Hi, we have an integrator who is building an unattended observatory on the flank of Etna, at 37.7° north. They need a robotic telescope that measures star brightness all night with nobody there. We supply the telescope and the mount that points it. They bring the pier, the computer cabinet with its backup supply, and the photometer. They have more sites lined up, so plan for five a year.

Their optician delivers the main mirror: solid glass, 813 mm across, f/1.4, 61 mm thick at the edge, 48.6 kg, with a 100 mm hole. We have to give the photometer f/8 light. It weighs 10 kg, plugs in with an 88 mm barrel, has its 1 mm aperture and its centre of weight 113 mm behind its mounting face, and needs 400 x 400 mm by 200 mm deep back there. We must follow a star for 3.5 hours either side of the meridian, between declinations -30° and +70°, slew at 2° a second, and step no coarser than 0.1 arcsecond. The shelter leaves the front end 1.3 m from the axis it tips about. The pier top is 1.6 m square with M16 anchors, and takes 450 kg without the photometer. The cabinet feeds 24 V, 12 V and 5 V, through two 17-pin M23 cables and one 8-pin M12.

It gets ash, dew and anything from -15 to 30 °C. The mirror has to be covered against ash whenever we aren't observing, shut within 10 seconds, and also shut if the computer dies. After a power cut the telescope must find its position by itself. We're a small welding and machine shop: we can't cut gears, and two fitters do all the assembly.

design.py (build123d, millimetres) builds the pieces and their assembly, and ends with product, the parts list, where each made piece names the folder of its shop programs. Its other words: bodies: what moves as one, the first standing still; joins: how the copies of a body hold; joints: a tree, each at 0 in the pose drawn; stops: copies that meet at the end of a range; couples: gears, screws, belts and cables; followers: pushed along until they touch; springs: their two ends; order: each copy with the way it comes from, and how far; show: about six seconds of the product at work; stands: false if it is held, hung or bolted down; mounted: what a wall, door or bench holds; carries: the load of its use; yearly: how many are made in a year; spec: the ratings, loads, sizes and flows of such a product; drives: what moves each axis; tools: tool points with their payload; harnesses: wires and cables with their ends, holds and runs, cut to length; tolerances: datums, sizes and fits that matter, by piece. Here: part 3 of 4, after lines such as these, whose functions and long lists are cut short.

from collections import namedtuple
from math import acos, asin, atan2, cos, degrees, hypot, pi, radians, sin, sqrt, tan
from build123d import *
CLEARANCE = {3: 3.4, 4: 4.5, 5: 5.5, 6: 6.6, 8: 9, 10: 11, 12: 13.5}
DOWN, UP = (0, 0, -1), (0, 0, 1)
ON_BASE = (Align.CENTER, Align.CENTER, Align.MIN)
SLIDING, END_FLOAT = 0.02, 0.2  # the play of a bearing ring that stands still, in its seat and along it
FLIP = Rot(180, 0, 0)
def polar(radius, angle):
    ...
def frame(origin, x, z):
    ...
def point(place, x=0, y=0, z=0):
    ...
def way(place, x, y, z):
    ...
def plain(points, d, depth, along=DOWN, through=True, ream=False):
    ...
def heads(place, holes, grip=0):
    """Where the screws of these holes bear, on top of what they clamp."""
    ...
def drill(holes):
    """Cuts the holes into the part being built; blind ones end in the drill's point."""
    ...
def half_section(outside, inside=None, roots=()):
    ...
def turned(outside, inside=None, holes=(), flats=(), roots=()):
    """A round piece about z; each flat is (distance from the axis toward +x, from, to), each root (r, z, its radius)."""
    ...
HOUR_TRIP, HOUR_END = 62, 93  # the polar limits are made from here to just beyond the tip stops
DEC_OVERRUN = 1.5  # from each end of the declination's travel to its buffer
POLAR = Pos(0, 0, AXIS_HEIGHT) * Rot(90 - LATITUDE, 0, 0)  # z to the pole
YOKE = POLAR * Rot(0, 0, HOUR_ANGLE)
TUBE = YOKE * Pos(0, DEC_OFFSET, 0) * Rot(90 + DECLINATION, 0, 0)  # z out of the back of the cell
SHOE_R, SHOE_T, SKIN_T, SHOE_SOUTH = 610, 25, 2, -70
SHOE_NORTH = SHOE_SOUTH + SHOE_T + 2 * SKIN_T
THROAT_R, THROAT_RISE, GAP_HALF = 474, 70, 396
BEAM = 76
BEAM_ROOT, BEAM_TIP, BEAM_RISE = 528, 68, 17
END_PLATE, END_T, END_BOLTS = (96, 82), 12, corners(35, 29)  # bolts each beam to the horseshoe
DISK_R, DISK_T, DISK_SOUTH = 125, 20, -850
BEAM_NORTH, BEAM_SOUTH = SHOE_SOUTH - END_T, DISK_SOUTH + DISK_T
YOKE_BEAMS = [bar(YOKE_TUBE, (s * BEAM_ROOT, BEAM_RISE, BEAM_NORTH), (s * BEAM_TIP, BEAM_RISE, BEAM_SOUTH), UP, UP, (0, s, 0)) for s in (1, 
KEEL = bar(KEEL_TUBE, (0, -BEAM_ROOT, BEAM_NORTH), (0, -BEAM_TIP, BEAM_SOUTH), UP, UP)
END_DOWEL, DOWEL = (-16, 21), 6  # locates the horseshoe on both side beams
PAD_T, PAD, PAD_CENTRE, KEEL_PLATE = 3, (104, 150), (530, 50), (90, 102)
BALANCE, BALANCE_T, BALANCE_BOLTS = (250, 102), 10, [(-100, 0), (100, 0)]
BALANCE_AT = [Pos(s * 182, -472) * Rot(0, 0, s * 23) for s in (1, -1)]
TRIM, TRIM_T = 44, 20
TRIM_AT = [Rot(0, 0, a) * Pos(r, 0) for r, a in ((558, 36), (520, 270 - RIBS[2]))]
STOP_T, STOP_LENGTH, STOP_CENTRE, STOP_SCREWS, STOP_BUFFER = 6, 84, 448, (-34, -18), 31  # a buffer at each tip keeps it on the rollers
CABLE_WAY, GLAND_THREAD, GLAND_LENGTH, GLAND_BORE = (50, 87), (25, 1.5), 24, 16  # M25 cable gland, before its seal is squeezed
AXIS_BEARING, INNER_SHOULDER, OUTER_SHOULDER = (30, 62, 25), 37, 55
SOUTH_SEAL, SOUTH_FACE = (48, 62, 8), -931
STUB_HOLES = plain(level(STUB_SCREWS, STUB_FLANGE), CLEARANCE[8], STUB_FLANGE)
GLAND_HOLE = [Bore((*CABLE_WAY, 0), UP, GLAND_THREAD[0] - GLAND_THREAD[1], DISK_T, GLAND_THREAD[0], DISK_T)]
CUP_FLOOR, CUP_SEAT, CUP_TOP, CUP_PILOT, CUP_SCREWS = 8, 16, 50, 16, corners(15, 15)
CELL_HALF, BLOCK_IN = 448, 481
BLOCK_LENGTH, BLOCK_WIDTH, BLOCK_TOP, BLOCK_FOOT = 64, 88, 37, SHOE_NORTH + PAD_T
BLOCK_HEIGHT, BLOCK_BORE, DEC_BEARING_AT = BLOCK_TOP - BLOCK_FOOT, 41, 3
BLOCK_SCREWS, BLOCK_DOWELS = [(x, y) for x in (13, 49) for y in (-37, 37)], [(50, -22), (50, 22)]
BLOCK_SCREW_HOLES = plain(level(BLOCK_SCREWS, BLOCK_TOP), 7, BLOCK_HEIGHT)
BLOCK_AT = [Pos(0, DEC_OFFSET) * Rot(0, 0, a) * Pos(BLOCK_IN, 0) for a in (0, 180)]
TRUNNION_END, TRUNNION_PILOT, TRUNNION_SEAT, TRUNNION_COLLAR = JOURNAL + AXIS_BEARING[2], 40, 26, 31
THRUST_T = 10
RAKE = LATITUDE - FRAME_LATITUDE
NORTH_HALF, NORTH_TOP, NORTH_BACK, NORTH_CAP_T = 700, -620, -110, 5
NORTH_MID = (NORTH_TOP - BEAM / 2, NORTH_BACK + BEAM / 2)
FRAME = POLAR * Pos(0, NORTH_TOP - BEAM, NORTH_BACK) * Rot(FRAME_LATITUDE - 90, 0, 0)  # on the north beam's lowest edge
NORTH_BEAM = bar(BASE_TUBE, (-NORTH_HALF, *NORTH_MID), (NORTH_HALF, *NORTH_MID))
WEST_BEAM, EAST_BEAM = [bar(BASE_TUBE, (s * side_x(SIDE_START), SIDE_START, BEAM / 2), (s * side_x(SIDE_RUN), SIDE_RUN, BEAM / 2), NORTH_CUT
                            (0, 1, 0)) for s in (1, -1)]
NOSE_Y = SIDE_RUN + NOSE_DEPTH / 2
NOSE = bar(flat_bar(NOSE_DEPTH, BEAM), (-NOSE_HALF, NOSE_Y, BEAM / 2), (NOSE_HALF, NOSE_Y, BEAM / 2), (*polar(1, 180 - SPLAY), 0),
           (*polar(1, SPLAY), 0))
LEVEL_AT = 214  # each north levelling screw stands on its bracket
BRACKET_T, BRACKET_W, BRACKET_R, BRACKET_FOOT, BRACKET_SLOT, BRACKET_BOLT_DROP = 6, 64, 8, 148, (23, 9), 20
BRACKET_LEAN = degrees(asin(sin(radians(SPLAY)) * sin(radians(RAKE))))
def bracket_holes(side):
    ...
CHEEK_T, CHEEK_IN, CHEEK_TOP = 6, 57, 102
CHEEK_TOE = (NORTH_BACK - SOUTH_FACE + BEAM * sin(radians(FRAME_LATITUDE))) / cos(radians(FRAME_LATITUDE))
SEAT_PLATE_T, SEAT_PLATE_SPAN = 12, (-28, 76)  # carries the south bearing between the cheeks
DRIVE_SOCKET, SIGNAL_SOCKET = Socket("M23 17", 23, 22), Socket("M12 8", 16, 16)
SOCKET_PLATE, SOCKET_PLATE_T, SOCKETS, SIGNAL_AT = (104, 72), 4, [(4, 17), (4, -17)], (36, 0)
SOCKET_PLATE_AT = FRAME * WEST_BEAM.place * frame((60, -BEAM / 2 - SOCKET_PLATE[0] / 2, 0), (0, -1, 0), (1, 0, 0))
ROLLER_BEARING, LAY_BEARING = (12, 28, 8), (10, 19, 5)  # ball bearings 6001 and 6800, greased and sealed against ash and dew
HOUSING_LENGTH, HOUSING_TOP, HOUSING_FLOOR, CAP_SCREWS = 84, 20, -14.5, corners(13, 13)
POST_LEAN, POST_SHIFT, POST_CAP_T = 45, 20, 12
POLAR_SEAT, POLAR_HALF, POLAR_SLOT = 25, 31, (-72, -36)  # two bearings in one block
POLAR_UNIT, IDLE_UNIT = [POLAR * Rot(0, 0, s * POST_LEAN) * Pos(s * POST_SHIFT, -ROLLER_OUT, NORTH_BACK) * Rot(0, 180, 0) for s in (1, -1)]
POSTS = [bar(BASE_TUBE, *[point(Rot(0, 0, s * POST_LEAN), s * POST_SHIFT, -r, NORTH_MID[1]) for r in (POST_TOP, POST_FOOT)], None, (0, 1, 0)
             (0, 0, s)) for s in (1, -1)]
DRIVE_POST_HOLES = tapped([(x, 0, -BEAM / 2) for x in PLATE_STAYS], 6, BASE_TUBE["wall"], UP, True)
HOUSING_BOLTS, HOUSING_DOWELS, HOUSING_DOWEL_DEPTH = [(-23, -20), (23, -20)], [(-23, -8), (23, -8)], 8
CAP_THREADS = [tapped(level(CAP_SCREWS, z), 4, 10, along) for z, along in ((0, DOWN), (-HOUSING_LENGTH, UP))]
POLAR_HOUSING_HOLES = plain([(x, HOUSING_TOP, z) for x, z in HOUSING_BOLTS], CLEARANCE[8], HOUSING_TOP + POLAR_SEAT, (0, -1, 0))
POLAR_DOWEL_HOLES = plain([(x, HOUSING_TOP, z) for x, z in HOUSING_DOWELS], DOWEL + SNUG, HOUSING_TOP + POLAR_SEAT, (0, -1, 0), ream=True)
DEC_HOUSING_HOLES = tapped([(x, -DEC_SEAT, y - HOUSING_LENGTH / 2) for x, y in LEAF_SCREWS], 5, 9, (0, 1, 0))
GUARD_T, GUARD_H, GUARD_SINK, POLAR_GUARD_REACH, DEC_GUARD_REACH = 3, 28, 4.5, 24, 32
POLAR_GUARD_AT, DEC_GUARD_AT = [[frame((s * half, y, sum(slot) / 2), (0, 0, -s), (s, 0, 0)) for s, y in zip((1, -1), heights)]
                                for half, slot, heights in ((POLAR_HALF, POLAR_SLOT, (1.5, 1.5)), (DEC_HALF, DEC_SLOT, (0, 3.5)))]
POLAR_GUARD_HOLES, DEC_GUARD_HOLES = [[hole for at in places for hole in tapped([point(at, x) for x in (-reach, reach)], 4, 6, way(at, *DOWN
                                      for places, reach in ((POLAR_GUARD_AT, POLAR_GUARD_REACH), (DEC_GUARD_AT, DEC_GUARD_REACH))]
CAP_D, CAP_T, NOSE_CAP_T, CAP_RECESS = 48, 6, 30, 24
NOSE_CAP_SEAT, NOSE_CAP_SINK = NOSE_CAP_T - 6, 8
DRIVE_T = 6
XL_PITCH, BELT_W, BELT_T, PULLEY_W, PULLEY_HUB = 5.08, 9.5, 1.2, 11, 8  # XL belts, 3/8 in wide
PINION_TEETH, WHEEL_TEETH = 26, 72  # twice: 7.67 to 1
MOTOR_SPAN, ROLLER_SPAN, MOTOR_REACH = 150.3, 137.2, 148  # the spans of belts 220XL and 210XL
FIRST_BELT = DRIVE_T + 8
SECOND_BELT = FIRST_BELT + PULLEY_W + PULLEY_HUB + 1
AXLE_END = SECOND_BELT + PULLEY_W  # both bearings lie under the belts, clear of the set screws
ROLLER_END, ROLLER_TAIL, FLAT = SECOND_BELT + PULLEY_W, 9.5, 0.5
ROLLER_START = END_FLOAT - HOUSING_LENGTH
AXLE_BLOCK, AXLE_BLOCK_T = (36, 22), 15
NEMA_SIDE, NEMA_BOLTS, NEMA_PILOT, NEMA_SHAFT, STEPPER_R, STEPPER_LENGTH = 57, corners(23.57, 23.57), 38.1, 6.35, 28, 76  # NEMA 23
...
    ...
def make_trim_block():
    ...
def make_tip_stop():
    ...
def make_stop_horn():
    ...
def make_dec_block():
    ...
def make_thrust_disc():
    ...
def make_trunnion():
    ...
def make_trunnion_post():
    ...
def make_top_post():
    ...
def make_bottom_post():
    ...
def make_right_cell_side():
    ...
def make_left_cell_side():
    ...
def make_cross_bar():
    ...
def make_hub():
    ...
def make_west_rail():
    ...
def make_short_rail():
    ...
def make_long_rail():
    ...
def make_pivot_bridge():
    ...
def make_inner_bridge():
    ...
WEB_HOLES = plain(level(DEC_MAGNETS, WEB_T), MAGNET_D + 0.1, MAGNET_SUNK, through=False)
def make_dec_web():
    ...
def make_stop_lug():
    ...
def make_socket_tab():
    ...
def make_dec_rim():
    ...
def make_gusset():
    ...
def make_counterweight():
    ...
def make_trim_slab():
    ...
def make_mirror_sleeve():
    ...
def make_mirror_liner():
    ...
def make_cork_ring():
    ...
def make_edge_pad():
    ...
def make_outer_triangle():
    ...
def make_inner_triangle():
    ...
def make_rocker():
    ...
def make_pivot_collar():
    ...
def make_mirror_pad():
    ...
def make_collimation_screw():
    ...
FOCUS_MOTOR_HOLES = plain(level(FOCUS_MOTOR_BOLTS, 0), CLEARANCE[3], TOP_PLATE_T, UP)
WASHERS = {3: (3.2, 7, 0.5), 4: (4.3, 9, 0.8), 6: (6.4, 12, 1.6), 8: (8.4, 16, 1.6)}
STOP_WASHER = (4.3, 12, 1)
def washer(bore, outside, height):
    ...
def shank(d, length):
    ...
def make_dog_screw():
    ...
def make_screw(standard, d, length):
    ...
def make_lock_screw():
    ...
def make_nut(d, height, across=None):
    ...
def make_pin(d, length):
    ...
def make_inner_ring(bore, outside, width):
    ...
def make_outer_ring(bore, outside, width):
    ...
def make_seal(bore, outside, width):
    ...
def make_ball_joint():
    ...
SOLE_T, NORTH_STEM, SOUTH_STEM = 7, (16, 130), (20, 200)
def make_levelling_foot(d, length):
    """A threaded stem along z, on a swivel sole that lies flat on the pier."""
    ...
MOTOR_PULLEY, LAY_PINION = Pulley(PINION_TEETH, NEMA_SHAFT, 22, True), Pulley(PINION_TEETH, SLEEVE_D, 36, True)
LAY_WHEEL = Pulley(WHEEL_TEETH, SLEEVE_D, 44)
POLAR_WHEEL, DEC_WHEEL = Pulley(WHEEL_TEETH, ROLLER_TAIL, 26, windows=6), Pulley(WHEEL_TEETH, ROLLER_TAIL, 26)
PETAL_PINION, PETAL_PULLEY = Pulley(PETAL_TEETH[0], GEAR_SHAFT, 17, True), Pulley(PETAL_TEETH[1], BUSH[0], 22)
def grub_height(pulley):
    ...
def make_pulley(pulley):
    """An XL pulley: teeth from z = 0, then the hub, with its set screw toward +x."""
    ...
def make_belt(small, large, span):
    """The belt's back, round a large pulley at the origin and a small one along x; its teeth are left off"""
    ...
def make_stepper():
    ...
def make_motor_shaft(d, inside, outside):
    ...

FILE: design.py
def make_secondary_mirror():
    r, land = SECONDARY_D / 2, SECONDARY_LAND / 2
    edge = SECONDARY_T - (r ** 2 - land ** 2) / (2 * SECONDARY_CURVE)
    with BuildPart() as piece:
        with BuildSketch(Plane.XZ):
            with BuildLine():
                Polyline((land, SECONDARY_T), (SECONDARY_HOLE / 2, SECONDARY_T), (SECONDARY_HOLE / 2, 0), (r - 1, 0), (r, 1), (r, edge))
                RadiusArc((r, edge), (land, SECONDARY_T), -SECONDARY_CURVE)
            make_face()
        revolve(axis=Axis.Z)
    return piece.part


def make_primary_mirror():
    """Solid glass with a plain back: 21.8 litres at 2.23 kg a litre."""
    r, land, front = MIRROR_D / 2, RETAINER_D / 2 + 1, MIRROR_BACK - MIRROR_T
    with BuildPart() as piece:
        with BuildSketch(Plane.XZ):
            with BuildLine():
                Polyline((land, MIRROR_LAND), (MIRROR_HOLE / 2, MIRROR_LAND), (MIRROR_HOLE / 2, MIRROR_BACK), (r - MIRROR_BEVEL, MIRROR_BACK),
                         (r, MIRROR_BACK - MIRROR_BEVEL), (r, front))
                RadiusArc((r, front), (land, MIRROR_LAND), -MIRROR_CURVE)
            make_face()
        revolve(axis=Axis.Z)
    return piece.part


LAMP = (14, 44, 78)  # the reticle lamp, on the finder's eyepiece


def make_finder():
    section = half_section([(31, -150), (31, -90), (FINDER_D / 2, -86), (FINDER_D / 2, 44), (30, 44), (30, 58), (18, 62), (18, 96)],
                           [(28, -150), (28, -110), (0, -110), (0, 96)])
    with BuildPart() as piece:
        revolve(section, Axis.Z)
        with Locations(Plane((0, 0, LAMP[2]), z_dir=(0, 1, 0))):
            Cylinder(12, 58, align=ON_BASE)
            with Locations((0, 0, 58)):
                Cylinder(15, 26, align=ON_BASE)
        with Locations(Plane((0, *LAMP[1:]), z_dir=RADIAL)):
            Cylinder(5, LAMP[0], align=ON_BASE)
    return piece.part


def make_hinge_leaf(side):
    """Half of a spring hinge, lying on z = 0: the fixed leaf toward +x has the pin and the outer knuckles."""
    (width, length), middle = FLAP_HINGE, 40
    with BuildPart() as piece:
        with BuildSketch(Plane.XZ):
            with Locations((side * width / 2, HINGE_LEAF_T / 2)):
                Rectangle(width, HINGE_LEAF_T)
            with Locations((0, KNUCKLE_R)):
                Circle(KNUCKLE_R)
        extrude(amount=length / 2, both=True)
        with Locations(*[(0, y) for y in ((0,) if side > 0 else (-middle, middle))]):
            Box(2 * KNUCKLE_R + 1, middle + 0.2, 4 * KNUCKLE_R + 1, mode=Mode.SUBTRACT)
        with Locations(Plane((0, 0, KNUCKLE_R), z_dir=(0, 1, 0))):
            Cylinder(KNUCKLE_R - HINGE_LEAF_T - 0.02 * side, length, mode=Mode.ADD if side > 0 else Mode.SUBTRACT)
        drill(plain([(side * x, y, HINGE_LEAF_T) for x, y in HINGE_SCREWS], CLEARANCE[3], HINGE_LEAF_T))
    return piece.part


def make_magnet_strip(radius, arc):
    return track(radius + STRIP_W / 2, STRIP_W, STRIP_T, arc)


def make_buffer():
    return turned([(2, -STOP_T), (2, 0), (7.5, 0), (7.5, BUFFER_H - 2), (6, BUFFER_H)])


PLUNGER_HEAD, PLUNGER_COLLAR = 8, (-5, -2)


def make_stow_plunger():
    """Its spring and the notch that rests its knob are not drawn"""
    section = half_section(shank(PLUNGER_THREAD[0], PLUNGER_LENGTH))
    with BuildPart() as piece:
        revolve(section, Axis.Z)
        with BuildSketch():
            RegularPolygon(7, 6, major_radius=False)
        extrude(amount=PLUNGER_HEAD)
        Hole(PLUNGER_PIN / 2 + 0.03)
        with Locations((0, 0, PLUNGER_COLLAR[0] - PLUNGER_STROKE)):
            Cylinder(4.2, PLUNGER_STROKE + PLUNGER_COLLAR[1] - PLUNGER_COLLAR[0], align=ON_BASE, mode=Mode.SUBTRACT)
    return piece.part


def make_stow_pin():
    """Pin and knob, drawn out."""
    r, (low, high), knob = PLUNGER_PIN / 2, PLUNGER_COLLAR, PLUNGER_HEAD + PLUNGER_STROKE
    return turned(shank(PLUNGER_PIN, PLUNGER_LENGTH)[:2] + [(r, low), (4, low), (4, high), (r, high), (r, knob), (7, knob), (7, knob + 9),
                                                            (10.5, knob + 13), (10.5, knob + 17), (8, knob + 19)])


MOUNT_H = 5


def make_tie_mount():
    with BuildPart() as piece:
        with BuildSketch():
            RectangleRounded(24, 24, 2)
        extrude(amount=1.5)
        Box(10, 10, MOUNT_H, align=ON_BASE)
        with Locations((0, 0, 1.5)):
            Box(5, 10, 2, align=ON_BASE, mode=Mode.SUBTRACT)
    return piece.part


def make_cable_gland():
    r = GLAND_THREAD[0] / 2
    section = half_section([(r, -8), (r, 8), (r + 1.5, 8), (r + 1.5, GLAND_LENGTH - 4), (r - 1.5, GLAND_LENGTH)])
    with BuildPart() as piece:
        revolve(section, Axis.Z)
        with BuildSketch(Plane.XY, Plane.XY.offset(8)):
            RegularPolygon(r + 2, 6, major_radius=False)
        extrude(amount=5)
        Hole(GLAND_BORE / 2)
    return piece.part


def make_feed_through(socket):
    r = socket.d / 2
    section = half_section([(r, -20), (r, -3), (r + 3.5, -3), (r + 3.5, 0), (r, 0), (r, socket.mouth)])
    with BuildPart() as piece:
        revolve(section, Axis.Z)
        drill(plain([(0, 0, -20)], socket.d - 4, 12, UP) + plain([(0, 0, socket.mouth)], socket.d - 4, 2))
    return piece.part


# ---------------------------------------------------------------- where each copy stands

WEST, EAST = FRAME * WEST_BEAM.place, FRAME * EAST_BEAM.place
SHOE_BACK, DISK, SEAT = YOKE * Pos(0, 0, SHOE_SOUTH), YOKE * Pos(0, 0, DISK_SOUTH), POLAR * Pos(0, 0, SOUTH_FACE)
SHOE = SHOE_BACK * Pos(0, 0, SKIN_T)
YOKE_WEST, YOKE_KEEL = YOKE * YOKE_BEAMS[0].place, YOKE * KEEL.place
UNITS = (POLAR_UNIT, DEC_UNIT, IDLE_UNIT)
LAYS = [d.place * Pos(*d.lay) for d in DRIVES]
MOTORS = [d.place * Pos(*d.motor) for d in DRIVES]
SENSORS = [d.place * d.sensor for d in DRIVES]
BLOCKS = [YOKE * at for at in BLOCK_AT]
TRUNNIONS = [TUBE * frame((s * CELL_HALF, 0, 0), (0, 1, 0), (s, 0, 0)) for s in (1, -1)]
STOPS = [SHOE * frame((s * GAP_HALF, STOP_CENTRE, SHOE_T / 2), (0, 1, 0), (-s, 0, 0)) for s in (1, -1)]
LEAF = KEEL_TOP * Pos(0, 0, LEAF_PAD_T)
JACK = KEEL_TOP * Pos(SPRING_AT, 0)
STACK_AT = [WEB * Pos(0, SLAB_AT) * FLIP, WEB * Pos(0, SLAB_AT, WEB_T)]
ROCKERS = [arm * Pos(PIVOT_R, 0, ROCKER_FRONT) for arm in ARMS]
OUTER_TRIANGLES = [arm * Rot(0, 0, s * TRIANGLE_SPREAD) * Pos(TRIANGLE_R, 0, TRIANGLE_FRONT) for arm in ARMS for s in (1, -1)]
INNER_TRIANGLES = [arm * Pos(INNER_TRIANGLE_R, 0, TRIANGLE_FRONT) for arm in ARMS]
TRIANGLES = OUTER_TRIANGLES + INNER_TRIANGLES
FINDER = TUBE * Pos(0, CELL_HALF + FINDER_RISE)
FINDER_MOUNTS = [FINDER * Pos(0, 0, z - FINDER_RING_T / 2) for z in FINDER_RINGS]
RODS = [hinge_line(q, HINGE) for q in QUARTERS]
FLAP_HINGES = [TUBE * frame((i * FLAP_AXIS, j * FLAP_HINGE_AT, POST_FRONT), (i, 0, 0), DOWN) for i, j in QUARTERS]
GEAR_MOTORS = [hinge_line(q, PETAL_MOTOR, HINGE_PLATE_AT) for q in QUARTERS]
FINGERS = [TUBE * frame((i * FINGER_AT + j * FINGER_W / 2, 0, PETAL_FRONT), (0, j, 0), (-j, 0, 0)) for i, j in QUARTERS]
MOTOR_BRACKETS, HINGE_STRUTS = [[flank((i, j), end * reach + (end + i * j) * HINGE_PLATE_T / 2) for i, j in QUARTERS]
                                for end, reach in ((1, HINGE_PLATE_AT), (-1, STRUT_AT))]
FEET = [q * Pos(POST_MID, 0, LEG_FOOT[1]) for q in QUADRANTS]
TOPS = [q * Pos(LEG_TOP[0], 0, LEG_TOP[1]) * FLIP for q in QUADRANTS]
RESTS = [TUBE * Pos(i * REST_AT[0], j * REST_AT[1], PETAL_FRONT + SHEET_T + BUFFER_H) for i, j in QUARTERS]
PLUNGER = heads(HORN, HORN_PLUNGER_HOLE)[0]
TILT_PLATE, FOCUS_BRIDGE = TOP_END * Pos(0, 0, -TOP_PLATE_T), TOP_END * Pos(0, 0, FOCUS_BRIDGE_AT)
WASHER_T, GRUB, JACK_BOLT, THRUST_SCREW, AIM_SCREW, PUSH_SCREW = WASHERS[8][2], 6, 60, 35, 16, 16
# Set screws, and screws in what turns, swings or holds a setting without a lock nut, go in with thread locker
SCREWS = {
    "Bracket bolt": ("ISO4017", 8, 16),
    "South housing screw": ("ISO4762", 6, 20),
    "Housing bolt": ("ISO4762", 8, 55),
    "Bearing cap screw": ("ISO4762", 4, 12),
    "Nose cap screw": ("ISO4762", 4, 30),
    "Guard screw": ("ISO7380", 4, 8),
    "Plate screw": ("ISO4762", 4, 12),
    "Post screw": ("ISO7380", 6, 12),
    "Polar axle screw": ("ISO4762", 6, 30),
    "Dec axle screw": ("ISO7380", 6, 16),
    "Lay screw": ("ISO7380", 6, 10),
    "Stepper screw": ("ISO4762", 4, 12),
    "Pulley screw": ("ISO4026", 4, GRUB),
    "Sensor screw": ("ISO7380", 3, 6),
    "Spacer screw": ("ISO7380", 3, 12),
    "Stub screw": ("ISO4762", 8, 25),
    "Beam bolt": ("ISO4017", 8, 45),
    "Balance bolt": ("ISO7380", 8, 50),
    "Trim screw": ("ISO7380", 6, 30),
    "Stop screw": ("ISO7380", 5, 16),
    "Arm bolt": ("ISO4017", 8, 16),
    "Arm screw": ("ISO4762", 5, 12),
    "Spring guide screw": ("ISO4762", 8, 10),
    "Arm catch screw": ("ISO4762", 5, 25),
    "Jack bolt": ("ISO4017", 10, JACK_BOLT),
    "Block screw": ("ISO4762", 6, 90),
    "Thrust screw": ("ISO4026", 10, THRUST_SCREW),
    "Horn bolt": ("ISO4017", 8, 16),
    "Trunnion bolt": ("ISO4762", 12, 55),
    "Weight bolt": ("ISO4017", 10, 140),
    "Hub screw": ("ISO4762", 5, 20),
    "Triangle screw": ("ISO7380", 6, 25),
    "Rocker screw": ("ISO7380", 6, 16),
    "Retainer screw": ("ISO7380", 5, 16),
    "Finder ring screw": ("ISO4762", 4, 16),
    "Finder aim screw": ("ISO4762", 4, AIM_SCREW),
    "Motor bracket screw": ("ISO4762", 4, 20),
    "Strut screw": ("ISO4762", 4, 20),
    "Petal screw": ("ISO7380", 3, 8),
    "Gear motor screw": ("ISO7380", 3, 16),
    "Flap hinge screw": ("ISO7380", 3, 5),
    "Flap screw": ("ISO7380", 3, 6),
    "Flap finger screw": ("ISO7380", 3, 8),
    "Cover board screw": ("ISO7380", 3, 6),
    "Cross bar screw": ("ISO4762", 3, 8),
    "Truss bolt": ("ISO4017", 8, 35),
    "Top screw": ("ISO7380", 8, 20),
    "Focus motor screw": ("ISO4762", 3, 12),
    "Focus stop screw": ("ISO4762", 4, 10),
    "Tilt plate screw": ("ISO7380", 6, 16),
    "Push screw": ("ISO4026", 5, PUSH_SCREW),
    "Pull screw": ("ISO4762", 5, 20),
    "Secondary screw": ("ISO7380", 6, 35),
}
PULLEYS = {
    "Motor pulley": (MOTOR_PULLEY, [m * Pos(0, 0, FIRST_BELT + PULLEY_W) * FLIP for m in MOTORS]),
    "Lay wheel": (LAY_WHEEL, [lay * Pos(0, 0, FIRST_BELT) for lay in LAYS]),
    "Lay pinion": (LAY_PINION, [lay * Pos(0, 0, SECOND_BELT) for lay in LAYS]),
    "Polar wheel": (POLAR_WHEEL, [POLAR_UNIT * Pos(0, 0, ROLLER_END) * FLIP]),
    "Dec wheel": (DEC_WHEEL, [DEC_UNIT * Pos(0, 0, ROLLER_END) * FLIP]),
    "Petal pinion": (PETAL_PINION, [hinge_line(q, PETAL_MOTOR, PETAL_BELT) for q in QUARTERS]),
    "Petal pulley": (PETAL_PULLEY, [rod * Pos(0, 0, PETAL_BELT) for rod in RODS]),
}


def outer_face(place, x, z=0, half=BEAM / 2):
    return place * frame((x, -half, z), (1, 0, 0), (0, -1, 0))


def in_block(block, x):
    return block * frame((x, 0, 0), (0, 1, 0), (1, 0, 0))


def toward(x, y):
    return Rot(0, 0, degrees(atan2(y, x)))


def on_pier(at, packing=0):
    """Where a levelling stem through this point of the raked frame meets its sole."""
    x, y, z = at
    return Pos(x, y - (z - SOLE_T - packing) * tan(radians(RAKE)), SOLE_T + packing) * Rot(-RAKE, 0, 0)


def side_front(quarter, s):
    return flank(quarter, s) * frame((SIDE_MID, CELL_FRONT, 0), UP, (0, -1, 0))


TIE_BARS = ([("West beam-1", outer_face(WEST, x)) for x in (130, 540, 930)] + [("Yoke beam-1", outer_face(YOKE_WEST, x, 12)) for x in (100, 480, 770)]
            + [("End plate-1", YOKE * frame((BEAM_ROOT, BEAM_RISE + END_PLATE[1] / 2, SHOE_SOUTH - 8), (1, 0, 0), (0, 1, 0)))]
            + [("Truss leg-1", outer_face(TUBE * LEG.place, x, 0, LEG_SIDE / 2)) for x in (470, 880)])
SIDE_NAMES = ["Right cell side-1", "Left cell side-1", "Right cell side-2", "Left cell side-2"]
TIE_MOUNTS = {
    "post": ("Drive post-1", POLAR * POSTS[0].place * Pos(28, -5, BEAM / 2) * Rot(0, 0, 80)),
    "post foot": ("Drive post-1", POLAR_UNIT * frame((-BEAM / 2, -245, -30), (0, -0.6, 0.8), (-1, 0, 0))),
    "north beam": ("North beam-1", POLAR * Pos(503, NORTH_MID[0], NORTH_BACK + BEAM)),
    "west beam": ("West beam-1", outer_face(WEST, 370)),
    "keel north": ("Keel-1", outer_face(YOKE_KEEL, 380)),
    "keel south": ("Keel-1", outer_face(YOKE_KEEL, 700)),
    "yoke north": ("Yoke beam-1", YOKE_WEST * Pos(715, -12, BEAM / 2)),
    "yoke south": ("Yoke beam-1", YOKE_WEST * Pos(757, -12, BEAM / 2)),
    **{f"horseshoe {k + 1}": ("South skin-1", SHOE_BACK * Pos(*p) * FLIP * Rot(0, 0, 90))
       for k, p in enumerate(((502, 140), (531, 128), (556, 128)))},
    "throat": ("Horseshoe-1", SHOE * Pos(0, THROAT_RISE) * Rot(0, 0, 10) * frame((THROAT_R - 0.15, 0, SHOE_T / 2), UP, (-1, 0, 0))),
    "west post": ("Trunnion post-1", TUBE * frame((CELL_HALF, 0, 72), (0, -1, 0), RADIAL)),
    "post side": ("Trunnion post-1", TUBE * frame((POST_MID, -POST_W / 2, 15), DOWN, (0, -1, 0))),
    "leg": ("Truss leg-1", outer_face(TUBE * LEG.place, 90, 0, LEG_SIDE / 2)),
    **{f"cross bar {k}": ("Cross bar-1", TUBE * frame((CROSS_IN + SIDE_W, y, CELL_MID - 6), (0, 1, 0), RADIAL)) for k, y in ((1, 95), (4, -95))},
    "east post": ("Trunnion post-2", TUBE * Pos(-POST_MID, 0, CELL_BACK)),
    "cell back": (SIDE_NAMES[1], flank(QUARTERS[1], -42) * frame((SIDE_MID, CELL_BACK, 0), UP, (0, 1, 0))),
    **{f"side {k + 1} {where}": (SIDE_NAMES[k], side_front(q, s)) for k, q in enumerate(QUARTERS)
       for where, s in (("near", -80), ("middle", 0), ("far", 135)) if q[0] > 0 or where == "far"},
}
BRACKETS = [(Vector(point(beam, *hole.at)), -Vector(way(beam, *hole.along))) for k in (0, 1) for beam, side in ((WEST, 1), (EAST, -1))
            for hole in bracket_holes(side)[k:k + 1]]
BRACKET_AT = [frame((p.X, p.Y, 0), (n.X, n.Y, 0), UP) * Pos(-p.Z * tan(radians(BRACKET_LEAN)), 0) for p, n in BRACKETS]

AT = {
    "North beam": [POLAR * NORTH_BEAM.place],
    "North cap": [POLAR * frame((s * NORTH_HALF, *NORTH_MID), (0, 1, 0), (s, 0, 0)) for s in (1, -1)],
    "West beam": [WEST],
    "East beam": [EAST],
    "South nose": [FRAME * NOSE.place],
    "Drive post": [POLAR * POSTS[0].place],
    "Idler post": [POLAR * POSTS[1].place],
    "Post cap": [u * frame((0, -POLAR_SEAT - POST_CAP_T, -BEAM / 2), (1, 0, 0), (0, 1, 0)) for u in (POLAR_UNIT, IDLE_UNIT)],
    "Cheek": [FRAME * frame((x, CHEEK_TOE, BEAM), (0, 1, 0), (1, 0, 0)) for x in (CHEEK_IN, -CHEEK_IN - CHEEK_T)],
    "Seat plate": [SEAT * Pos(0, 0, -SEAT_PLATE_T)],
    "Socket plate": [SOCKET_PLATE_AT],
    "Feed-through": [SOCKET_PLATE_AT * Pos(*p) for p in SOCKETS],
    "Feed-through nut": [SOCKET_PLATE_AT * Pos(*p, SOCKET_PLATE_T) for p in SOCKETS],
    "Socket tab": [SOCKET_TAB_AT],
    "Photometer socket": [SOCKET_PLATE_AT * Pos(*SIGNAL_AT), SOCKET_TAB_AT],
    "Photometer socket nut": [place * Pos(0, 0, SOCKET_PLATE_T) for place in (SOCKET_PLATE_AT * Pos(*SIGNAL_AT), SOCKET_TAB_AT)],
    "Tie bar": [place for _, place in TIE_BARS],
    "Tie mount": [place for _, place in TIE_MOUNTS.values()],
    "North bracket": BRACKET_AT[:2],
    "South bracket": BRACKET_AT[2:],
    "Bracket washer": [Location(Plane(p + n * BRACKET_T, z_dir=n)) for p, n in BRACKETS],
    "Bracket bolt": [Location(Plane(p + n * (BRACKET_T + WASHER_T), z_dir=n)) for p, n in BRACKETS],
    "North foot": [on_pier(point(beam, LEVEL_AT), BRACKET_T) for beam in (WEST, EAST)],
    "North foot nut": [beam * Pos(LEVEL_AT, 0, -BEAM / 2) * FLIP for beam in (WEST, EAST)],
    "South foot": [on_pier(point(FRAME, 0, NOSE_Y))],
    "South foot nut": [FRAME * Pos(0, NOSE_Y, BEAM)],
    "South housing": [SEAT],
    "South housing screw": [SEAT * Pos(*p, CUP_FLOOR) for p in CUP_SCREWS],
    "South outer ring": [SEAT * Pos(0, 0, CUP_SEAT)],
    "South inner ring": [SEAT * Pos(0, 0, CUP_SEAT)],
    "South seal": [SEAT * Pos(0, 0, CUP_TOP - SOUTH_SEAL[2])],
    "Polar housing": [POLAR_UNIT, IDLE_UNIT],
    "Housing bolt": [p for u in (POLAR_UNIT, IDLE_UNIT) for p in heads(u, POLAR_HOUSING_HOLES)],
    "Housing dowel": [p for u in (POLAR_UNIT, IDLE_UNIT) for p in heads(u, POLAR_DOWEL_HOLES, -HOUSING_TOP - POLAR_SEAT - HOUSING_DOWEL_DEPTH)],
    "Dec housing": [DEC_UNIT],
    "Polar guard": [u * at * Pos(0, -GUARD_SINK) for u in (POLAR_UNIT, IDLE_UNIT) for at in POLAR_GUARD_AT],
    "Dec guard": [DEC_UNIT * at * Pos(0, -GUARD_SINK) for at in DEC_GUARD_AT],
    "Guard screw": [p for u, holes in zip(UNITS, (POLAR_GUARD_HOLES, DEC_GUARD_HOLES, POLAR_GUARD_HOLES)) for p in heads(u, holes, GUARD_T)],
    "Drive roller": [POLAR_UNIT, DEC_UNIT],
    "Idle roller": [IDLE_UNIT],
    "Roller inner ring": [u * Pos(0, 0, z) for u in UNITS for z in (ROLLER_START, -ROLLER_BEARING[2])],
    "Roller outer ring": [u * Pos(0, 0, z) for u in UNITS for z in (ROLLER_START, -ROLLER_BEARING[2])],
    "Bearing cap": [u * Pos(0, 0, -HOUSING_LENGTH) * FLIP for u in UNITS[:2]] + [IDLE_UNIT],
    "Bearing cap screw": [p for u in UNITS[:2] for p in heads(u, CAP_THREADS[1], CAP_T)] + heads(IDLE_UNIT, CAP_THREADS[0], CAP_T),
    "Nose cap": [IDLE_UNIT * Pos(0, 0, -HOUSING_LENGTH) * FLIP],
    "Nose cap screw": heads(IDLE_UNIT, CAP_THREADS[1], NOSE_CAP_SEAT),
    "Polar plate": [POLAR_UNIT],
    "Dec plate": [DEC_UNIT],
    "Plate screw": [p for d in DRIVES for p in heads(d.place, CAP_THREADS[0], DRIVE_T)],
    "Post screw": heads(POLAR * POSTS[0].place, DRIVE_POST_HOLES, DRIVE_T),
    "Lay axle": LAYS,
    "Axle block": [LAYS[0] * FLIP * Rot(0, 0, 90)],
    "Polar axle screw": [LAYS[0] * FLIP * Pos(0, 0, AXLE_BLOCK_T)],
    "Dec axle screw": [LAYS[1] * FLIP],
    "Lay sleeve": LAYS,
    "Lay inner ring": [lay * Pos(0, 0, z) for lay in LAYS for z in (FIRST_BELT, AXLE_END - LAY_BEARING[2])],
    "Lay outer ring": [lay * Pos(0, 0, z) for lay in LAYS for z in (FIRST_BELT, AXLE_END - LAY_BEARING[2])],
    "Lay washer": [lay * Pos(0, 0, AXLE_END + END_FLOAT) for lay in LAYS],
    "Lay screw": [lay * Pos(0, 0, AXLE_END + END_FLOAT + WASHERS[6][2]) for lay in LAYS],
    "Stepper": [MOTORS[0] * Rot(0, 0, -90), MOTORS[1]],
    "Stepper shaft": MOTORS,
    "Stepper washer": [m * Pos(*p, DRIVE_T) for m in MOTORS for p in NEMA_BOLTS],
    "Stepper screw": [m * Pos(*p, DRIVE_T + WASHERS[4][2]) for m in MOTORS for p in NEMA_BOLTS],
    **{name: places for name, (_, places) in PULLEYS.items()},
    "Pulley screw": [p * frame((size.bore / 2 - FLAT + GRUB, 0, grub_height(size)), UP, RADIAL) for size, places in PULLEYS.values() for p in places],
    "Motor belt": [lay * Pos(0, 0, FIRST_BELT) * toward(d.motor[0] - d.lay[0], d.motor[1] - d.lay[1]) for d, lay in zip(DRIVES, LAYS)],
    "Roller belt": [d.place * Pos(0, 0, SECOND_BELT) * toward(*d.lay) for d in DRIVES],

    "Sensor board": [s * Pos(0, 0, -SENSOR_SPACER - BOARD_T) for s in SENSORS],
    "Sensor spacer": [s * Pos(*p, -SENSOR_SPACER) for s in SENSORS for p in SENSOR_SCREWS],
    "Sensor screw": [s * Pos(*p, -SENSOR_SPACER - BOARD_T) * FLIP for s in SENSORS for p in SENSOR_SCREWS],
    "Spacer screw": [s * Pos(*p, DRIVE_T) for s in SENSORS for p in SENSOR_SCREWS],
    "Magnet": heads(WEB, WEB_HOLES, -MAGNET_SUNK),
    "Dec home strip": [WEB * Pos(0, 0, WEB_T + STRIP_T / 2) * Rot(0, 0, DEC_HOME)],
    "Polar home strip": [SHOE_BACK * Pos(0, 0, -STRIP_T / 2) * Rot(0, 0, POLAR_HOME) * FLIP],
    "Polar limit strip": [SHOE_BACK * Pos(0, 0, -STRIP_T / 2) * Rot(0, 0, POLAR_HOME + a) for a in (HOUR_TRIP, -HOUR_END)],
    "Horseshoe": [SHOE],
    "North skin": [SHOE * Pos(0, 0, SHOE_T)],
    "South skin": [SHOE_BACK],
    "Beam dowel": heads(SHOE, SHOE_END_DOWEL_HOLES, -SHOE_T - SKIN_T - END_T),
    "Yoke beam": [YOKE * beam.place for beam in YOKE_BEAMS],
    "Keel": [YOKE_KEEL],
    "End plate": [YOKE * Pos(s * BEAM_ROOT, BEAM_RISE, BEAM_NORTH) for s in (1, -1)] + [YOKE * Pos(0, -BEAM_ROOT, BEAM_NORTH) * Rot(0, 0, 90)],
    "South disk": [DISK],
    "Cable gland": heads(DISK, GLAND_HOLE),
    "South stub": [DISK * FLIP],
    "Stub screw": heads(DISK * FLIP, STUB_HOLES),
    "Block pad": [YOKE * Pos(0, 0, SHOE_NORTH), YOKE * Pos(0, 0, BLOCK_FOOT) * Rot(0, 180, 0)],
    "Keel plate": [YOKE * Pos(0, -BEAM_ROOT, SHOE_NORTH)],
    "Beam washer": heads(SHOE, BEAM_BOLT_HOLES, SKIN_T + PAD_T),
    "Beam bolt": heads(SHOE, BEAM_BOLT_HOLES, SKIN_T + PAD_T + WASHER_T),
    "Balance plate": [YOKE * at * Pos(0, 0, SHOE_NORTH) for at in BALANCE_AT],
    "Balance bolt": heads(SHOE, BALANCE_HOLES, SKIN_T + BALANCE_T),
    "Balance washer": [p * FLIP for p in heads(SHOE_BACK, BALANCE_HOLES, -SHOE_T)],
    "Balance nut": [p * FLIP for p in heads(SHOE_BACK, BALANCE_HOLES, -SHOE_T - WASHER_T)],
    "Trim block": [SHOE_BACK * at * FLIP for at in TRIM_AT],
    "Trim screw": heads(SHOE, SHOE_TRIM_HOLES, SKIN_T + TRIM_T),
    "Tip stop": STOPS,
    "Stop screw": heads(SHOE, SHOE_STOP_HOLES, STOP_T),
    "Buffer": ([stop * Pos(STOP_BUFFER, 0) * FLIP for stop in STOPS] + [HORN * Pos(0, HORN_BUFFER, HORN_T), HORN * Pos(0, HORN_BUFFER) * FLIP]
               + [rest * FLIP for rest in RESTS]),
    "Stop horn": [HORN],
    "Horn bolt": heads(HORN, HORN_FOOT_HOLES),
    "Stow plunger": [PLUNGER],
    "Stow pin": [PLUNGER],
    "Stop lug": [under_horn(a) * frame((0, s * (HORN_T / 2 + BUFFER_H), -LUG / 2), RADIAL, (0, s, 0)) for a, s in zip(DEC_STOPS, (1, -1))],
    "Arm pad": [KEEL_TOP * Pos(LEAF_PAD_AT, 0)],
    "Roller arm": [LEAF],
    "Arm bolt": [LEAF * Pos(LEAF_PAD_AT + x, y, LEAF_T) for x, y in LEAF_BOLTS],
    "Arm dowel": [LEAF * Pos(LEAF_PAD_AT + x, y, 1 - LEAF_PAD_T) for x, y in LEAF_DOWELS],
    "Arm screw": heads(DEC_UNIT, DEC_HOUSING_HOLES, LEAF_T),
    "Spring guide screw": [LEAF * Pos(SPRING_AT, 0) * FLIP],
    "Spring guide nut": [LEAF * Pos(SPRING_AT, 0, LEAF_T)],
    "Arm catch screw": [LEAF * Pos(CATCH_AT, 0, LEAF_T + CATCH_PLAY)],
    "Arm catch nut": [KEEL_TOP * Pos(CATCH_AT, 0)],
    "Preload spring": [JACK * Pos(0, 0, SPRING_FOOT)],
    "Spring seat": [JACK * Pos(0, 0, SPRING_FOOT)],
    "Jack boss": [JACK * Pos(0, 0, -BEAM - JACK_BOSS_T)],
    "Jack nut": [JACK * Pos(0, 0, -BEAM - JACK_BOSS_T) * FLIP],
    "Jack bolt": [JACK * Pos(0, 0, SPRING_FOOT + SPRING_SEAT_BORE[1][1] - JACK_BOLT) * FLIP],
    "Dec block": BLOCKS,
    "Block screw": [p for block in BLOCKS for p in heads(block, BLOCK_SCREW_HOLES)],
    "Block dowel": [block * Pos(*p, BLOCK_FOOT - 16) for block in BLOCKS for p in BLOCK_DOWELS],
    "Dec outer ring": [in_block(block, DEC_BEARING_AT) for block in BLOCKS],
    "Dec inner ring": [in_block(block, DEC_BEARING_AT) for block in BLOCKS],
    "Thrust disc": [in_block(block, DEC_BEARING_AT + AXIS_BEARING[2]) for block in BLOCKS],
    "Thrust screw": [in_block(block, DEC_BEARING_AT + AXIS_BEARING[2] + THRUST_T + THRUST_SCREW) for block in BLOCKS],
    "Thrust nut": [in_block(block, BLOCK_LENGTH) for block in BLOCKS],
    "Trunnion": TRUNNIONS,
    "Trunnion bolt": [t * Pos(0, 0, TRUNNION_SEAT) for t in TRUNNIONS],
    "Trunnion post": [q * Pos(POST_MID, 0) for q in QUADRANTS[::2]],
    "Top post": [QUADRANTS[1] * Pos(POST_MID, 0)],
    "Bottom post": [QUADRANTS[3] * Pos(POST_MID + BOTTOM_POST_OUT, 0)],
    "Right cell side": [flank(q) * CELL_SIDES[1].place for q in QUARTERS[::2]],
    "Left cell side": [flank(q) * CELL_SIDES[-1].place for q in QUARTERS[1::2]],
    "Cross bar": [TUBE * CROSS_BAR.place],
    "Hub": [TUBE],
    "West rail": [ARMS[0] * r.place for r in WEST_RAILS],
    "Short rail": [arm * r.place for arm, r in zip(ARMS[1:], SHORT_RAILS)],
    "Long rail": [arm * r.place for arm, r in zip(ARMS[1:], LONG_RAILS)],
    "Pivot bridge": [arm * PIVOT_BRIDGE.place for arm in ARMS],
    "Inner bridge": [arm * INNER_BRIDGE.place for arm in ARMS],
    "Dec web": [WEB],
    "Dec rim": [WEB * Pos(0, 0, WEB_T / 2) * Rot(0, 0, 90 - RIM_ARC / 2)],
    "Gusset": [TUBE * frame((i * WEB_T / 2, j * WEB_WINDOW[0] + (i + j) * GUSSET_T / 2, CELL_BACK), (i, 0, 0), (0, -i, 0)) for i, j in QUARTERS],
    "Counterweight": [stack * Pos(0, 0, SLAB_T * k) for stack in STACK_AT for k in range(SLABS)],
    "Trim slab": [stack * Pos(0, 0, SLABS * SLAB_T + TRIM_SLAB_T * k) for stack, count in zip(STACK_AT, TRIM_SLABS) for k in range(count)],
    "Weight bolt": [STACK_AT[0] * Pos(*p, STACKS[0]) for p in SLAB_BOLTS],
    "Weight nut": [STACK_AT[1] * Pos(*p, STACKS[1]) for p in SLAB_BOLTS],
    "Mirror sleeve": [TUBE],
    "Mirror liner": [TUBE],
    "Hub screw": [TUBE * Pos(*p, HUB_FLOOR) for p in HUB_SCREWS],
    "Instrument screw": heads(TUBE, HUB_CLAMP_HOLES, DOG_SCREW[1] - HUB_WALL - DOG_POINT[1]),
    "Instrument nut": heads(TUBE, HUB_CLAMP_HOLES),
    "Collimation screw": [arm * Pos(PIVOT_R, 0) for arm in ARMS],
    "Lock screw": [arm * Pos(PIVOT_R, 0, COLLIMATOR_END) for arm in ARMS],
    "Rocker guide pin": [r * Pos(GUIDE_OFF, 0) for r in ROCKERS],
    "Rocker": ROCKERS,
    "Outer triangle": OUTER_TRIANGLES,
    "Inner triangle": INNER_TRIANGLES,
    "Ball joint": [t * Pos(0, 0, TRIANGLE_T - BALL_JOINT[2]) for t in TRIANGLES] + [r * Pos(0, 0, ROCKER_T - BALL_JOINT[2]) for r in ROCKERS],
    "Pivot collar": [t * Pos(0, 0, TRIANGLE_T) for t in TRIANGLES],
    "Triangle screw": [t * Pos(0, 0, TRIANGLE_T - BALL_JOINT[2]) * FLIP for t in TRIANGLES],
    "Rocker screw": [r * Pos(0, 0, ROCKER_T - BALL_JOINT[2]) * FLIP for r in ROCKERS],
    "Keeper pin": [r * Pos(*p, ROCKER_T) * FLIP for r in ROCKERS for p in KEEPERS],
    "Mirror pad": [t * Pos(*p) for places, shape in ((OUTER_TRIANGLES, OUTER_TRIANGLE), (INNER_TRIANGLES, INNER_TRIANGLE)) for t in places
                   for p in pad_points(shape)],
    "Primary mirror": [TUBE],
    "Cork ring": [TUBE * Pos(0, 0, SPIGOT_FRONT)],
    "Edge pad": [q * frame((CELL_HALF - POST_T, 0, MIRROR_BACK - (MIRROR_T + MIRROR_BEVEL) / 2), (0, 1, 0), (-1, 0, 0)) for q in QUADRANTS],
    "Mirror retainer": [TUBE * Pos(0, 0, SPIGOT_FRONT - RETAINER_T)],
    "Retainer screw": heads(TUBE, SPIGOT_FRONT_HOLES, RETAINER_T),
    "Finder ring": FINDER_MOUNTS,
    "Finder ring screw": [p for mount in FINDER_MOUNTS for p in heads(mount, FINDER_FOOT_HOLES)],
    "Finder aim screw": [p for mount in FINDER_MOUNTS for p in heads(mount, FINDER_AIM_HOLES, AIM_SCREW - (FINDER_RING[1] - FINDER_D) / 2)],
    "Finder": [FINDER],
    "Motor bracket": MOTOR_BRACKETS,
    "Hinge strut": HINGE_STRUTS,
    "Motor bracket screw": [p for place in MOTOR_BRACKETS for p in heads(place, MOTOR_PLATE_TOE)],
    "Strut screw": [p for place in HINGE_STRUTS for p in heads(place, STRUT_FOOT_HOLES)],
    "Hinge bush": [rod * end for rod in RODS for end in (Pos(0, 0, HINGE_PLATE_AT), FLIP * Pos(0, 0, STRUT_AT))],
    "Hinge rod": RODS,
    "Petal rest": RESTS,
    "Petal": [TUBE * frame((0, 0, PETAL_FRONT + (1 - i * j) * SHEET_T / 2), (i, 0, 0), (0, 0, i * j)) for i, j in QUARTERS],
    "Petal screw": [p for rod in RODS for p in heads(rod, ROD_HOLES, SHEET_T)],
    "Gear motor": GEAR_MOTORS,
    "Gear motor shaft": GEAR_MOTORS,
    "Gear motor washer": [m * Pos(*p, HINGE_PLATE_T) for m in GEAR_MOTORS for p in GEARBOX_SCREWS],
    "Gear motor screw": [m * Pos(*p, HINGE_PLATE_T + WASHERS[3][2]) for m in GEAR_MOTORS for p in GEARBOX_SCREWS],
    "Petal belt": [rod * Pos(0, 0, PETAL_BELT) * toward(PETAL_MOTOR[1] - HINGE[1], i * j * (PETAL_MOTOR[0] - HINGE[0]))
                   for rod, (i, j) in zip(RODS, QUARTERS)],
    "Flap carrier": [q * Pos(0, 0, POST_FRONT) for q in QUADRANTS[::2]],
    "Flap hinge": FLAP_HINGES,
    "Flap hinge leaf": FLAP_HINGES,
    "Flap hinge screw": [h * Pos(x, y, HINGE_LEAF_T) for h in FLAP_HINGES for x, y in HINGE_SCREWS],
    "Flap": [TUBE * frame((0, 0, PETAL_FRONT - (1 + i * j) * SHEET_T / 2), (i, 0, 0), (0, 0, i * j)) for i, j in QUARTERS],
    "Flap screw": [h * Pos(-x, y) * FLIP for h in FLAP_HINGES for x, y in HINGE_SCREWS],
    "Flap nut": [h * Pos(-x, y, HINGE_LEAF_T + SHEET_T) for h in FLAP_HINGES for x, y in HINGE_SCREWS],
    "Flap finger": FINGERS,
    "Flap finger screw": [p for finger in FINGERS for p in heads(finger, FINGER_HOLES, SHEET_T)],
    "Cover board": [COVER_BOARD_AT],
    "Cover board spacer": [COVER_BOARD_AT * Pos(*p, -COVER_SPACER) for p in COVER_BOARD_SCREWS],
    "Cover board screw": [COVER_BOARD_AT * Pos(*p, BOARD_T) for p in COVER_BOARD_SCREWS],
    "Cross bar screw": heads(TUBE * CROSS_BAR.place, CROSS_BAR_HOLES),
    "Foot spacer": [foot * Pos(0, 0, FOOT_T) for foot in FEET],
    "Truss foot": FEET,
    "Truss bolt": [foot * Pos(*p) * FLIP for foot in FEET for p in FOOT_BOLTS],
    "Truss leg": [q * LEG.place for q in QUADRANTS],
    "Baffle": [TUBE],
    "Baffle hoop": [TUBE * Pos(0, 0, z) * HOOP.place for z in HOOPS],
    "Lower spoke": [q * LOWER_SPOKE.place for q in QUADRANTS],
    "Upper spoke": [q * UPPER_SPOKE.place for q in QUADRANTS],
    "Lower stay": [q * LOWER_STAY.place for q in QUADRANTS],
    "Upper stay": [q * UPPER_STAY.place for q in QUADRANTS],
    "Spider hub": [TUBE * SPIDER_HUB.place],
    "Spider vane": [q * frame((0, VANE_T / 2, 0), RADIAL, (0, -1, 0)) for q in QUADRANTS],
    "Top pad": TOPS,
    "Top washer": [p for top in TOPS for p in heads(top, TOP_PAD_HOLES, TOP_PLATE_T)],
    "Top screw": [p for top in TOPS for p in heads(top, TOP_PAD_HOLES, TOP_PLATE_T + WASHER_T)],
    "Focus bearing": [TUBE * Pos(0, 0, SPIDER_SPAN[1]), TUBE * Pos(0, 0, SPIDER_SPAN[0]) * FLIP],
    "Focus bridge": [FOCUS_BRIDGE],
    "Focus motor": [FOCUS_BRIDGE * Pos(0, 0, TOP_PLATE_T)],
    "Focus motor screw": heads(FOCUS_BRIDGE, FOCUS_MOTOR_HOLES),
    "Focus screw": [TOP_END * Pos(0, 0, FOCUS_SHAFT_END)],
    "Focus shaft": [TOP_END],
    "Focus guide": [TOP_END * Pos(*polar(*FOCUS_GUIDE_AT))],
    "Focus stop washer": [TOP_END * Pos(*polar(*FOCUS_GUIDE_AT), FOCUS_GUIDE_END)],
    "Focus stop screw": [TOP_END * Pos(*polar(*FOCUS_GUIDE_AT), FOCUS_GUIDE_END + STOP_WASHER[2])],
    "Tilt plate": [TILT_PLATE],
    "Tilt plate screw": heads(TILT_PLATE, TILT_FIXINGS),
    "Push screw": [TILT_PLATE * Pos(*p, PUSH_SCREW - TILT_GAP) for p in PUSH_SCREWS],
    "Pull screw": [TOP_END * Pos(*p) for p in PULL_SCREWS],
    "Secondary cell": [TILT_PLATE * Pos(0, 0, -TILT_GAP - TOP_PLATE_T)],
    "Secondary cork": [TUBE * Pos(0, 0, SECONDARY_SEAT)],
    "Secondary mirror": [TUBE * Pos(0, 0, SECONDARY_FACE - SECONDARY_T)],
    "Secondary bush": [TUBE * Pos(0, 0, SECONDARY_SEAT)],
    "Secondary washer": [TUBE * Pos(0, 0, SECONDARY_SEAT + SECONDARY_BUSH[-1][1])],
    "Secondary screw": [TUBE * Pos(0, 0, SECONDARY_SEAT + SECONDARY_BUSH[-1][1] + SECONDARY_WASHER[2])],
}


def copies(name, piece):
    return [place * piece for place in AT[name]]


if __name__ == "__main__":
    assembly = Compound(children=[
        *copies("North beam", make_north_beam()),  # North beam
        *copies("North cap", make_north_cap()),  # North cap
        *copies("West beam", make_west_beam()),  # West beam
        *copies("East beam", make_east_beam()),  # East beam
        *copies("South nose", make_south_nose()),  # South nose
        *copies("Drive post", make_drive_post()),  # Drive post
        *copies("Idler post", make_idler_post()),  # Idler post
        *copies("Post cap", make_post_cap()),  # Post cap
        *copies("Cheek", make_cheek()),  # Cheek
        *copies("Seat plate", make_seat_plate()),  # Seat plate
        *copies("Socket plate", make_socket_plate()),  # Socket plate
        *copies("Feed-through", make_feed_through(DRIVE_SOCKET)),  # Feed-through
        *copies("Feed-through nut", make_nut(DRIVE_SOCKET.d, 4, 27)),  # Feed-through nut
        *copies("Socket tab", make_socket_tab()),  # Socket tab
        *copies("Photometer socket", make_feed_through(SIGNAL_SOCKET)),  # Photometer socket
        *copies("Photometer socket nut", make_nut(SIGNAL_SOCKET.d, 3, 19)),  # Photometer socket nut
        *copies("Tie bar", make_tie_bar()),  # Tie bar
        *copies("Tie mount", make_tie_mount()),  # Tie mount
        *copies("North bracket", make_north_bracket()),  # North bracket
        *copies("South bracket", make_south_bracket()),  # South bracket
        *copies("Bracket washer", washer(*WASHERS[8])),  # Bracket washer
        *copies("Bracket bolt", make_screw(*SCREWS["Bracket bolt"])),  # Bracket bolt
        *copies("North foot", make_levelling_foot(*NORTH_STEM)),  # North foot
        *copies("North foot nut", make_nut(16, 8)),  # North foot nut
        *copies("South foot", make_levelling_foot(*SOUTH_STEM)),  # South foot
        *copies("South foot nut", make_nut(20, 18)),  # South foot nut
        *copies("South housing", make_south_housing()),  # South housing
        *copies("South housing screw", make_screw(*SCREWS["South housing screw"])),  # South housing screw
        *copies("South outer ring", make_outer_ring(*AXIS_BEARING)),  # South outer ring
        *copies("South inner ring", make_inner_ring(*AXIS_BEARING)),  # South inner ring
        *copies("South seal", make_seal(*SOUTH_SEAL)),  # South seal
        *copies("Polar housing", make_polar_housing()),  # Polar housing
        *copies("Housing bolt", make_screw(*SCREWS["Housing bolt"])),  # Housing bolt
        *copies("Housing dowel", make_pin(DOWEL, 50)),  # Housing dowel
        *copies("Dec housing", make_dec_housing()),  # Dec housing
        *copies("Polar guard", make_polar_guard()),  # Polar guard
        *copies("Dec guard", make_dec_guard()),  # Dec guard
        *copies("Guard screw", make_screw(*SCREWS["Guard screw"])),  # Guard screw
        *copies("Drive roller", make_drive_roller()),  # Drive roller
        *copies("Idle roller", make_idle_roller()),  # Idle roller
        *copies("Roller inner ring", make_inner_ring(*ROLLER_BEARING)),  # Roller inner ring
        *copies("Roller outer ring", make_outer_ring(*ROLLER_BEARING)),  # Roller outer ring
        *copies("Bearing cap", make_bearing_cap()),  # Bearing cap
        *copies("Bearing cap screw", make_screw(*SCREWS["Bearing cap screw"])),  # Bearing cap screw
        *copies("Nose cap", make_nose_cap()),  # Nose cap
        *copies("Nose cap screw", make_screw(*SCREWS["Nose cap screw"])),  # Nose cap screw
        *copies("Polar plate", make_polar_plate()),  # Polar plate
        *copies("Dec plate", make_dec_plate()),  # Dec plate
        *copies("Plate screw", make_screw(*SCREWS["Plate screw"])),  # Plate screw
        *copies("Post screw", make_screw(*SCREWS["Post screw"])),  # Post screw
        *copies("Lay axle", make_lay_axle()),  # Lay axle
        *copies("Axle block", make_axle_block()),  # Axle block
        *copies("Polar axle screw", make_screw(*SCREWS["Polar axle screw"])),  # Polar axle screw
        *copies("Dec axle screw", make_screw(*SCREWS["Dec axle screw"])),  # Dec axle screw
        *copies("Lay sleeve", make_lay_sleeve()),  # Lay sleeve
        *copies("Lay inner ring", make_inner_ring(*LAY_BEARING)),  # Lay inner ring
        *copies("Lay outer ring", make_outer_ring(*LAY_BEARING)),  # Lay outer ring
        *copies("Lay washer", washer(*WASHERS[6])),  # Lay washer
        *copies("Lay screw", make_screw(*SCREWS["Lay screw"])),  # Lay screw
        *copies("Stepper", make_stepper()),  # Stepper
        *copies("Stepper shaft", make_motor_shaft(NEMA_SHAFT, 40, NEMA_SHAFT_LENGTH)),  # Stepper shaft
        *copies("Stepper washer", washer(*WASHERS[4])),  # Stepper washer
        *copies("Stepper screw", make_screw(*SCREWS["Stepper screw"])),  # Stepper screw
        *copies("Motor pulley", make_pulley(MOTOR_PULLEY)),  # Motor pulley
        *copies("Lay wheel", make_pulley(LAY_WHEEL)),  # Lay wheel
        *copies("Lay pinion", make_pulley(LAY_PINION)),  # Lay pinion
        *copies("Polar wheel", make_pulley(POLAR_WHEEL)),  # Polar wheel
        *copies("Dec wheel", make_pulley(DEC_WHEEL)),  # Dec wheel
        *copies("Petal pinion", make_pulley(PETAL_PINION)),  # Petal pinion
        *copies("Petal pulley", make_pulley(PETAL_PULLEY)),  # Petal pulley
        *copies("Pulley screw", make_screw(*SCREWS["Pulley screw"])),  # Pulley screw
        *copies("Motor belt", make_belt(PINION_TEETH, WHEEL_TEETH, MOTOR_SPAN)),  # Motor belt
        *copies("Roller belt", make_belt(PINION_TEETH, WHEEL_TEETH, ROLLER_SPAN)),  # Roller belt
        *copies("Sensor board", make_sensor_board()),  # Sensor board
        *copies("Sensor spacer", make_nut(3, SENSOR_SPACER, 5.5)),  # Sensor spacer
        *copies("Sensor screw", make_screw(*SCREWS["Sensor screw"])),  # Sensor screw
        *copies("Spacer screw", make_screw(*SCREWS["Spacer screw"])),  # Spacer screw
        *copies("Magnet", make_pin(MAGNET_D, MAGNET_H)),  # Magnet

        *copies("Dec home strip", make_magnet_strip(DEC_TRACK - TRACK, DEC_OVERRUN - DEC_STOPS[0])),  # Dec home strip
        *copies("Polar home strip", make_magnet_strip(POLAR_TRACK - TRACK, HOUR_END)),  # Polar home strip
        *copies("Polar limit strip", make_magnet_strip(POLAR_TRACK + TRACK, HOUR_END - HOUR_TRIP)),  # Polar limit strip
        *copies("Horseshoe", make_horseshoe()),  # Horseshoe
        *copies("North skin", make_north_skin()),  # North skin
        *copies("South skin", make_south_skin()),  # South skin
        *copies("Beam dowel", make_pin(DOWEL, 40)),  # Beam dowel
        *copies("Yoke beam", make_yoke_beam()),  # Yoke beam
        *copies("Keel", make_keel()),  # Keel
        *copies("End plate", make_end_plate()),  # End plate
        *copies("South disk", make_south_disk()),  # South disk
        *copies("Cable gland", make_cable_gland()),  # Cable gland
        *copies("South stub", make_south_stub()),  # South stub
        *copies("Stub screw", make_screw(*SCREWS["Stub screw"])),  # Stub screw
        *copies("Block pad", make_block_pad()),  # Block pad
        *copies("Keel plate", make_keel_plate()),  # Keel plate
        *copies("Beam washer", washer(*WASHERS[8])),  # Beam washer
        *copies("Beam bolt", make_screw(*SCREWS["Beam bolt"])),  # Beam bolt
        *copies("Balance plate", make_balance_plate()),  # Balance plate
        *copies("Balance bolt", make_screw(*SCREWS["Balance bolt"])),  # Balance bolt
        *copies("Balance washer", washer(*WASHERS[8])),  # Balance washer
        *copies("Balance nut", make_nut(8, 6.8)),  # Balance nut
        *copies("Trim block", make_trim_block()),  # Trim block
        *copies("Trim screw", make_screw(*SCREWS["Trim screw"])),  # Trim screw
        *copies("Tip stop", make_tip_stop()),  # Tip stop
        *copies("Stop screw", make_screw(*SCREWS["Stop screw"])),  # Stop screw
        *copies("Buffer", make_buffer()),  # Buffer
        *copies("Stop horn", make_stop_horn()),  # Stop horn
        *copies("Horn bolt", make_screw(*SCREWS["Horn bolt"])),  # Horn bolt
        *copies("Stow plunger", make_stow_plunger()),  # Stow plunger
        *copies("Stow pin", make_stow_pin()),  # Stow pin
        *copies("Stop lug", make_stop_lug()),  # Stop lug
        *copies("Arm pad", make_arm_pad()),  # Arm pad
        *copies("Roller arm", make_roller_arm()),  # Roller arm
        *copies("Arm bolt", make_screw(*SCREWS["Arm bolt"])),  # Arm bolt
        *copies("Arm dowel", make_pin(DOWEL, 16)),  # Arm dowel
        *copies("Arm screw", make_screw(*SCREWS["Arm screw"])),  # Arm screw
        *copies("Spring guide screw", make_screw(*SCREWS["Spring guide screw"])),  # Spring guide screw
        *copies("Spring guide nut", make_nut(8, 4)),  # Spring guide nut
        *copies("Arm catch screw", make_screw(*SCREWS["Arm catch screw"])),  # Arm catch screw
        *copies("Arm catch nut", make_nut(5, 4.7)),  # Arm catch nut
        *copies("Preload spring", make_preload_spring()),  # Preload spring
        *copies("Spring seat", make_spring_seat()),  # Spring seat
        *copies("Jack boss", make_jack_boss()),  # Jack boss
        *copies("Jack nut", make_nut(10, 5)),  # Jack nut
        *copies("Jack bolt", make_screw(*SCREWS["Jack bolt"])),  # Jack bolt
        *copies("Dec block", make_dec_block()),  # Dec block
        *copies("Block screw", make_screw(*SCREWS["Block screw"])),  # Block screw
        *copies("Block dowel", make_pin(DOWEL, 24)),  # Block dowel
        *copies("Dec outer ring", make_outer_ring(*AXIS_BEARING)),  # Dec outer ring
        *copies("Dec inner ring", make_inner_ring(*AXIS_BEARING)),  # Dec inner ring
        *copies("Thrust disc", make_thrust_disc()),  # Thrust disc
        *copies("Thrust screw", make_screw(*SCREWS["Thrust screw"])),  # Thrust screw
        *copies("Thrust nut", make_nut(10, 5)),  # Thrust nut
        *copies("Trunnion", make_trunnion()),  # Trunnion
        *copies("Trunnion bolt", make_screw(*SCREWS["Trunnion bolt"])),  # Trunnion bolt
        *copies("Trunnion post", make_trunnion_post()),  # Trunnion post
        *copies("Top post", make_top_post()),  # Top post
        *copies("Bottom post", make_bottom_post()),  # Bottom post
        *copies("Right cell side", make_right_cell_side()),  # Right cell side
        *copies("Left cell side", make_left_cell_side()),  # Left cell side
        *copies("Cross bar", make_cross_bar()),  # Cross bar
        *copies("Hub", make_hub()),  # Hub
        *copies("West rail", make_west_rail()),  # West rail
        *copies("Short rail", make_short_rail()),  # Short rail
        *copies("Long rail", make_long_rail()),  # Long rail
        *copies("Pivot bridge", make_pivot_bridge()),  # Pivot bridge
        *copies("Inner bridge", make_inner_bridge()),  # Inner bridge
        *copies("Dec web", make_dec_web()),  # Dec web
        *copies("Dec rim", make_dec_rim()),  # Dec rim
        *copies("Gusset", make_gusset()),  # Gusset
        *copies("Counterweight", make_counterweight()),  # Counterweight
        *copies("Trim slab", make_trim_slab()),  # Trim slab
        *copies("Weight bolt", make_screw(*SCREWS["Weight bolt"])),  # Weight bolt
        *copies("Weight nut", make_nut(10, 8.4)),  # Weight nut
        *copies("Mirror sleeve", make_mirror_sleeve()),  # Mirror sleeve
        *copies("Mirror liner", make_mirror_liner()),  # Mirror liner
        *copies("Hub screw", make_screw(*SCREWS["Hub screw"])),  # Hub screw
        *copies("Instrument screw", make_dog_screw()),  # Instrument screw
        *copies("Instrument nut", make_nut(6, 3)),  # Instrument nut
        *copies("Collimation screw", make_collimation_screw()),  # Collimation screw
        *copies("Lock screw", make_lock_screw()),  # Lock screw
        *copies("Rocker guide pin", make_pin(DOWEL, GUIDE_LENGTH)),  # Rocker guide pin
        *copies("Rocker", make_rocker()),  # Rocker
        *copies("Outer triangle", make_outer_triangle()),  # Outer triangle
        *copies("Inner triangle", make_inner_triangle()),  # Inner triangle
        *copies("Ball joint", make_ball_joint()),  # Ball joint
        *copies("Pivot collar", make_pivot_collar()),  # Pivot collar
        *copies("Triangle screw", make_screw(*SCREWS["Triangle screw"])),  # Triangle screw
        *copies("Rocker screw", make_screw(*SCREWS["Rocker screw"])),  # Rocker screw
        *copies("Keeper pin", make_pin(KEEPER_D, 24)),  # Keeper pin
        *copies("Mirror pad", make_mirror_pad()),  # Mirror pad
        *copies("Primary mirror", make_primary_mirror()),  # Primary mirror
        *copies("Cork ring", make_cork_ring()),  # Cork ring
        *copies("Edge pad", make_edge_pad()),  # Edge pad
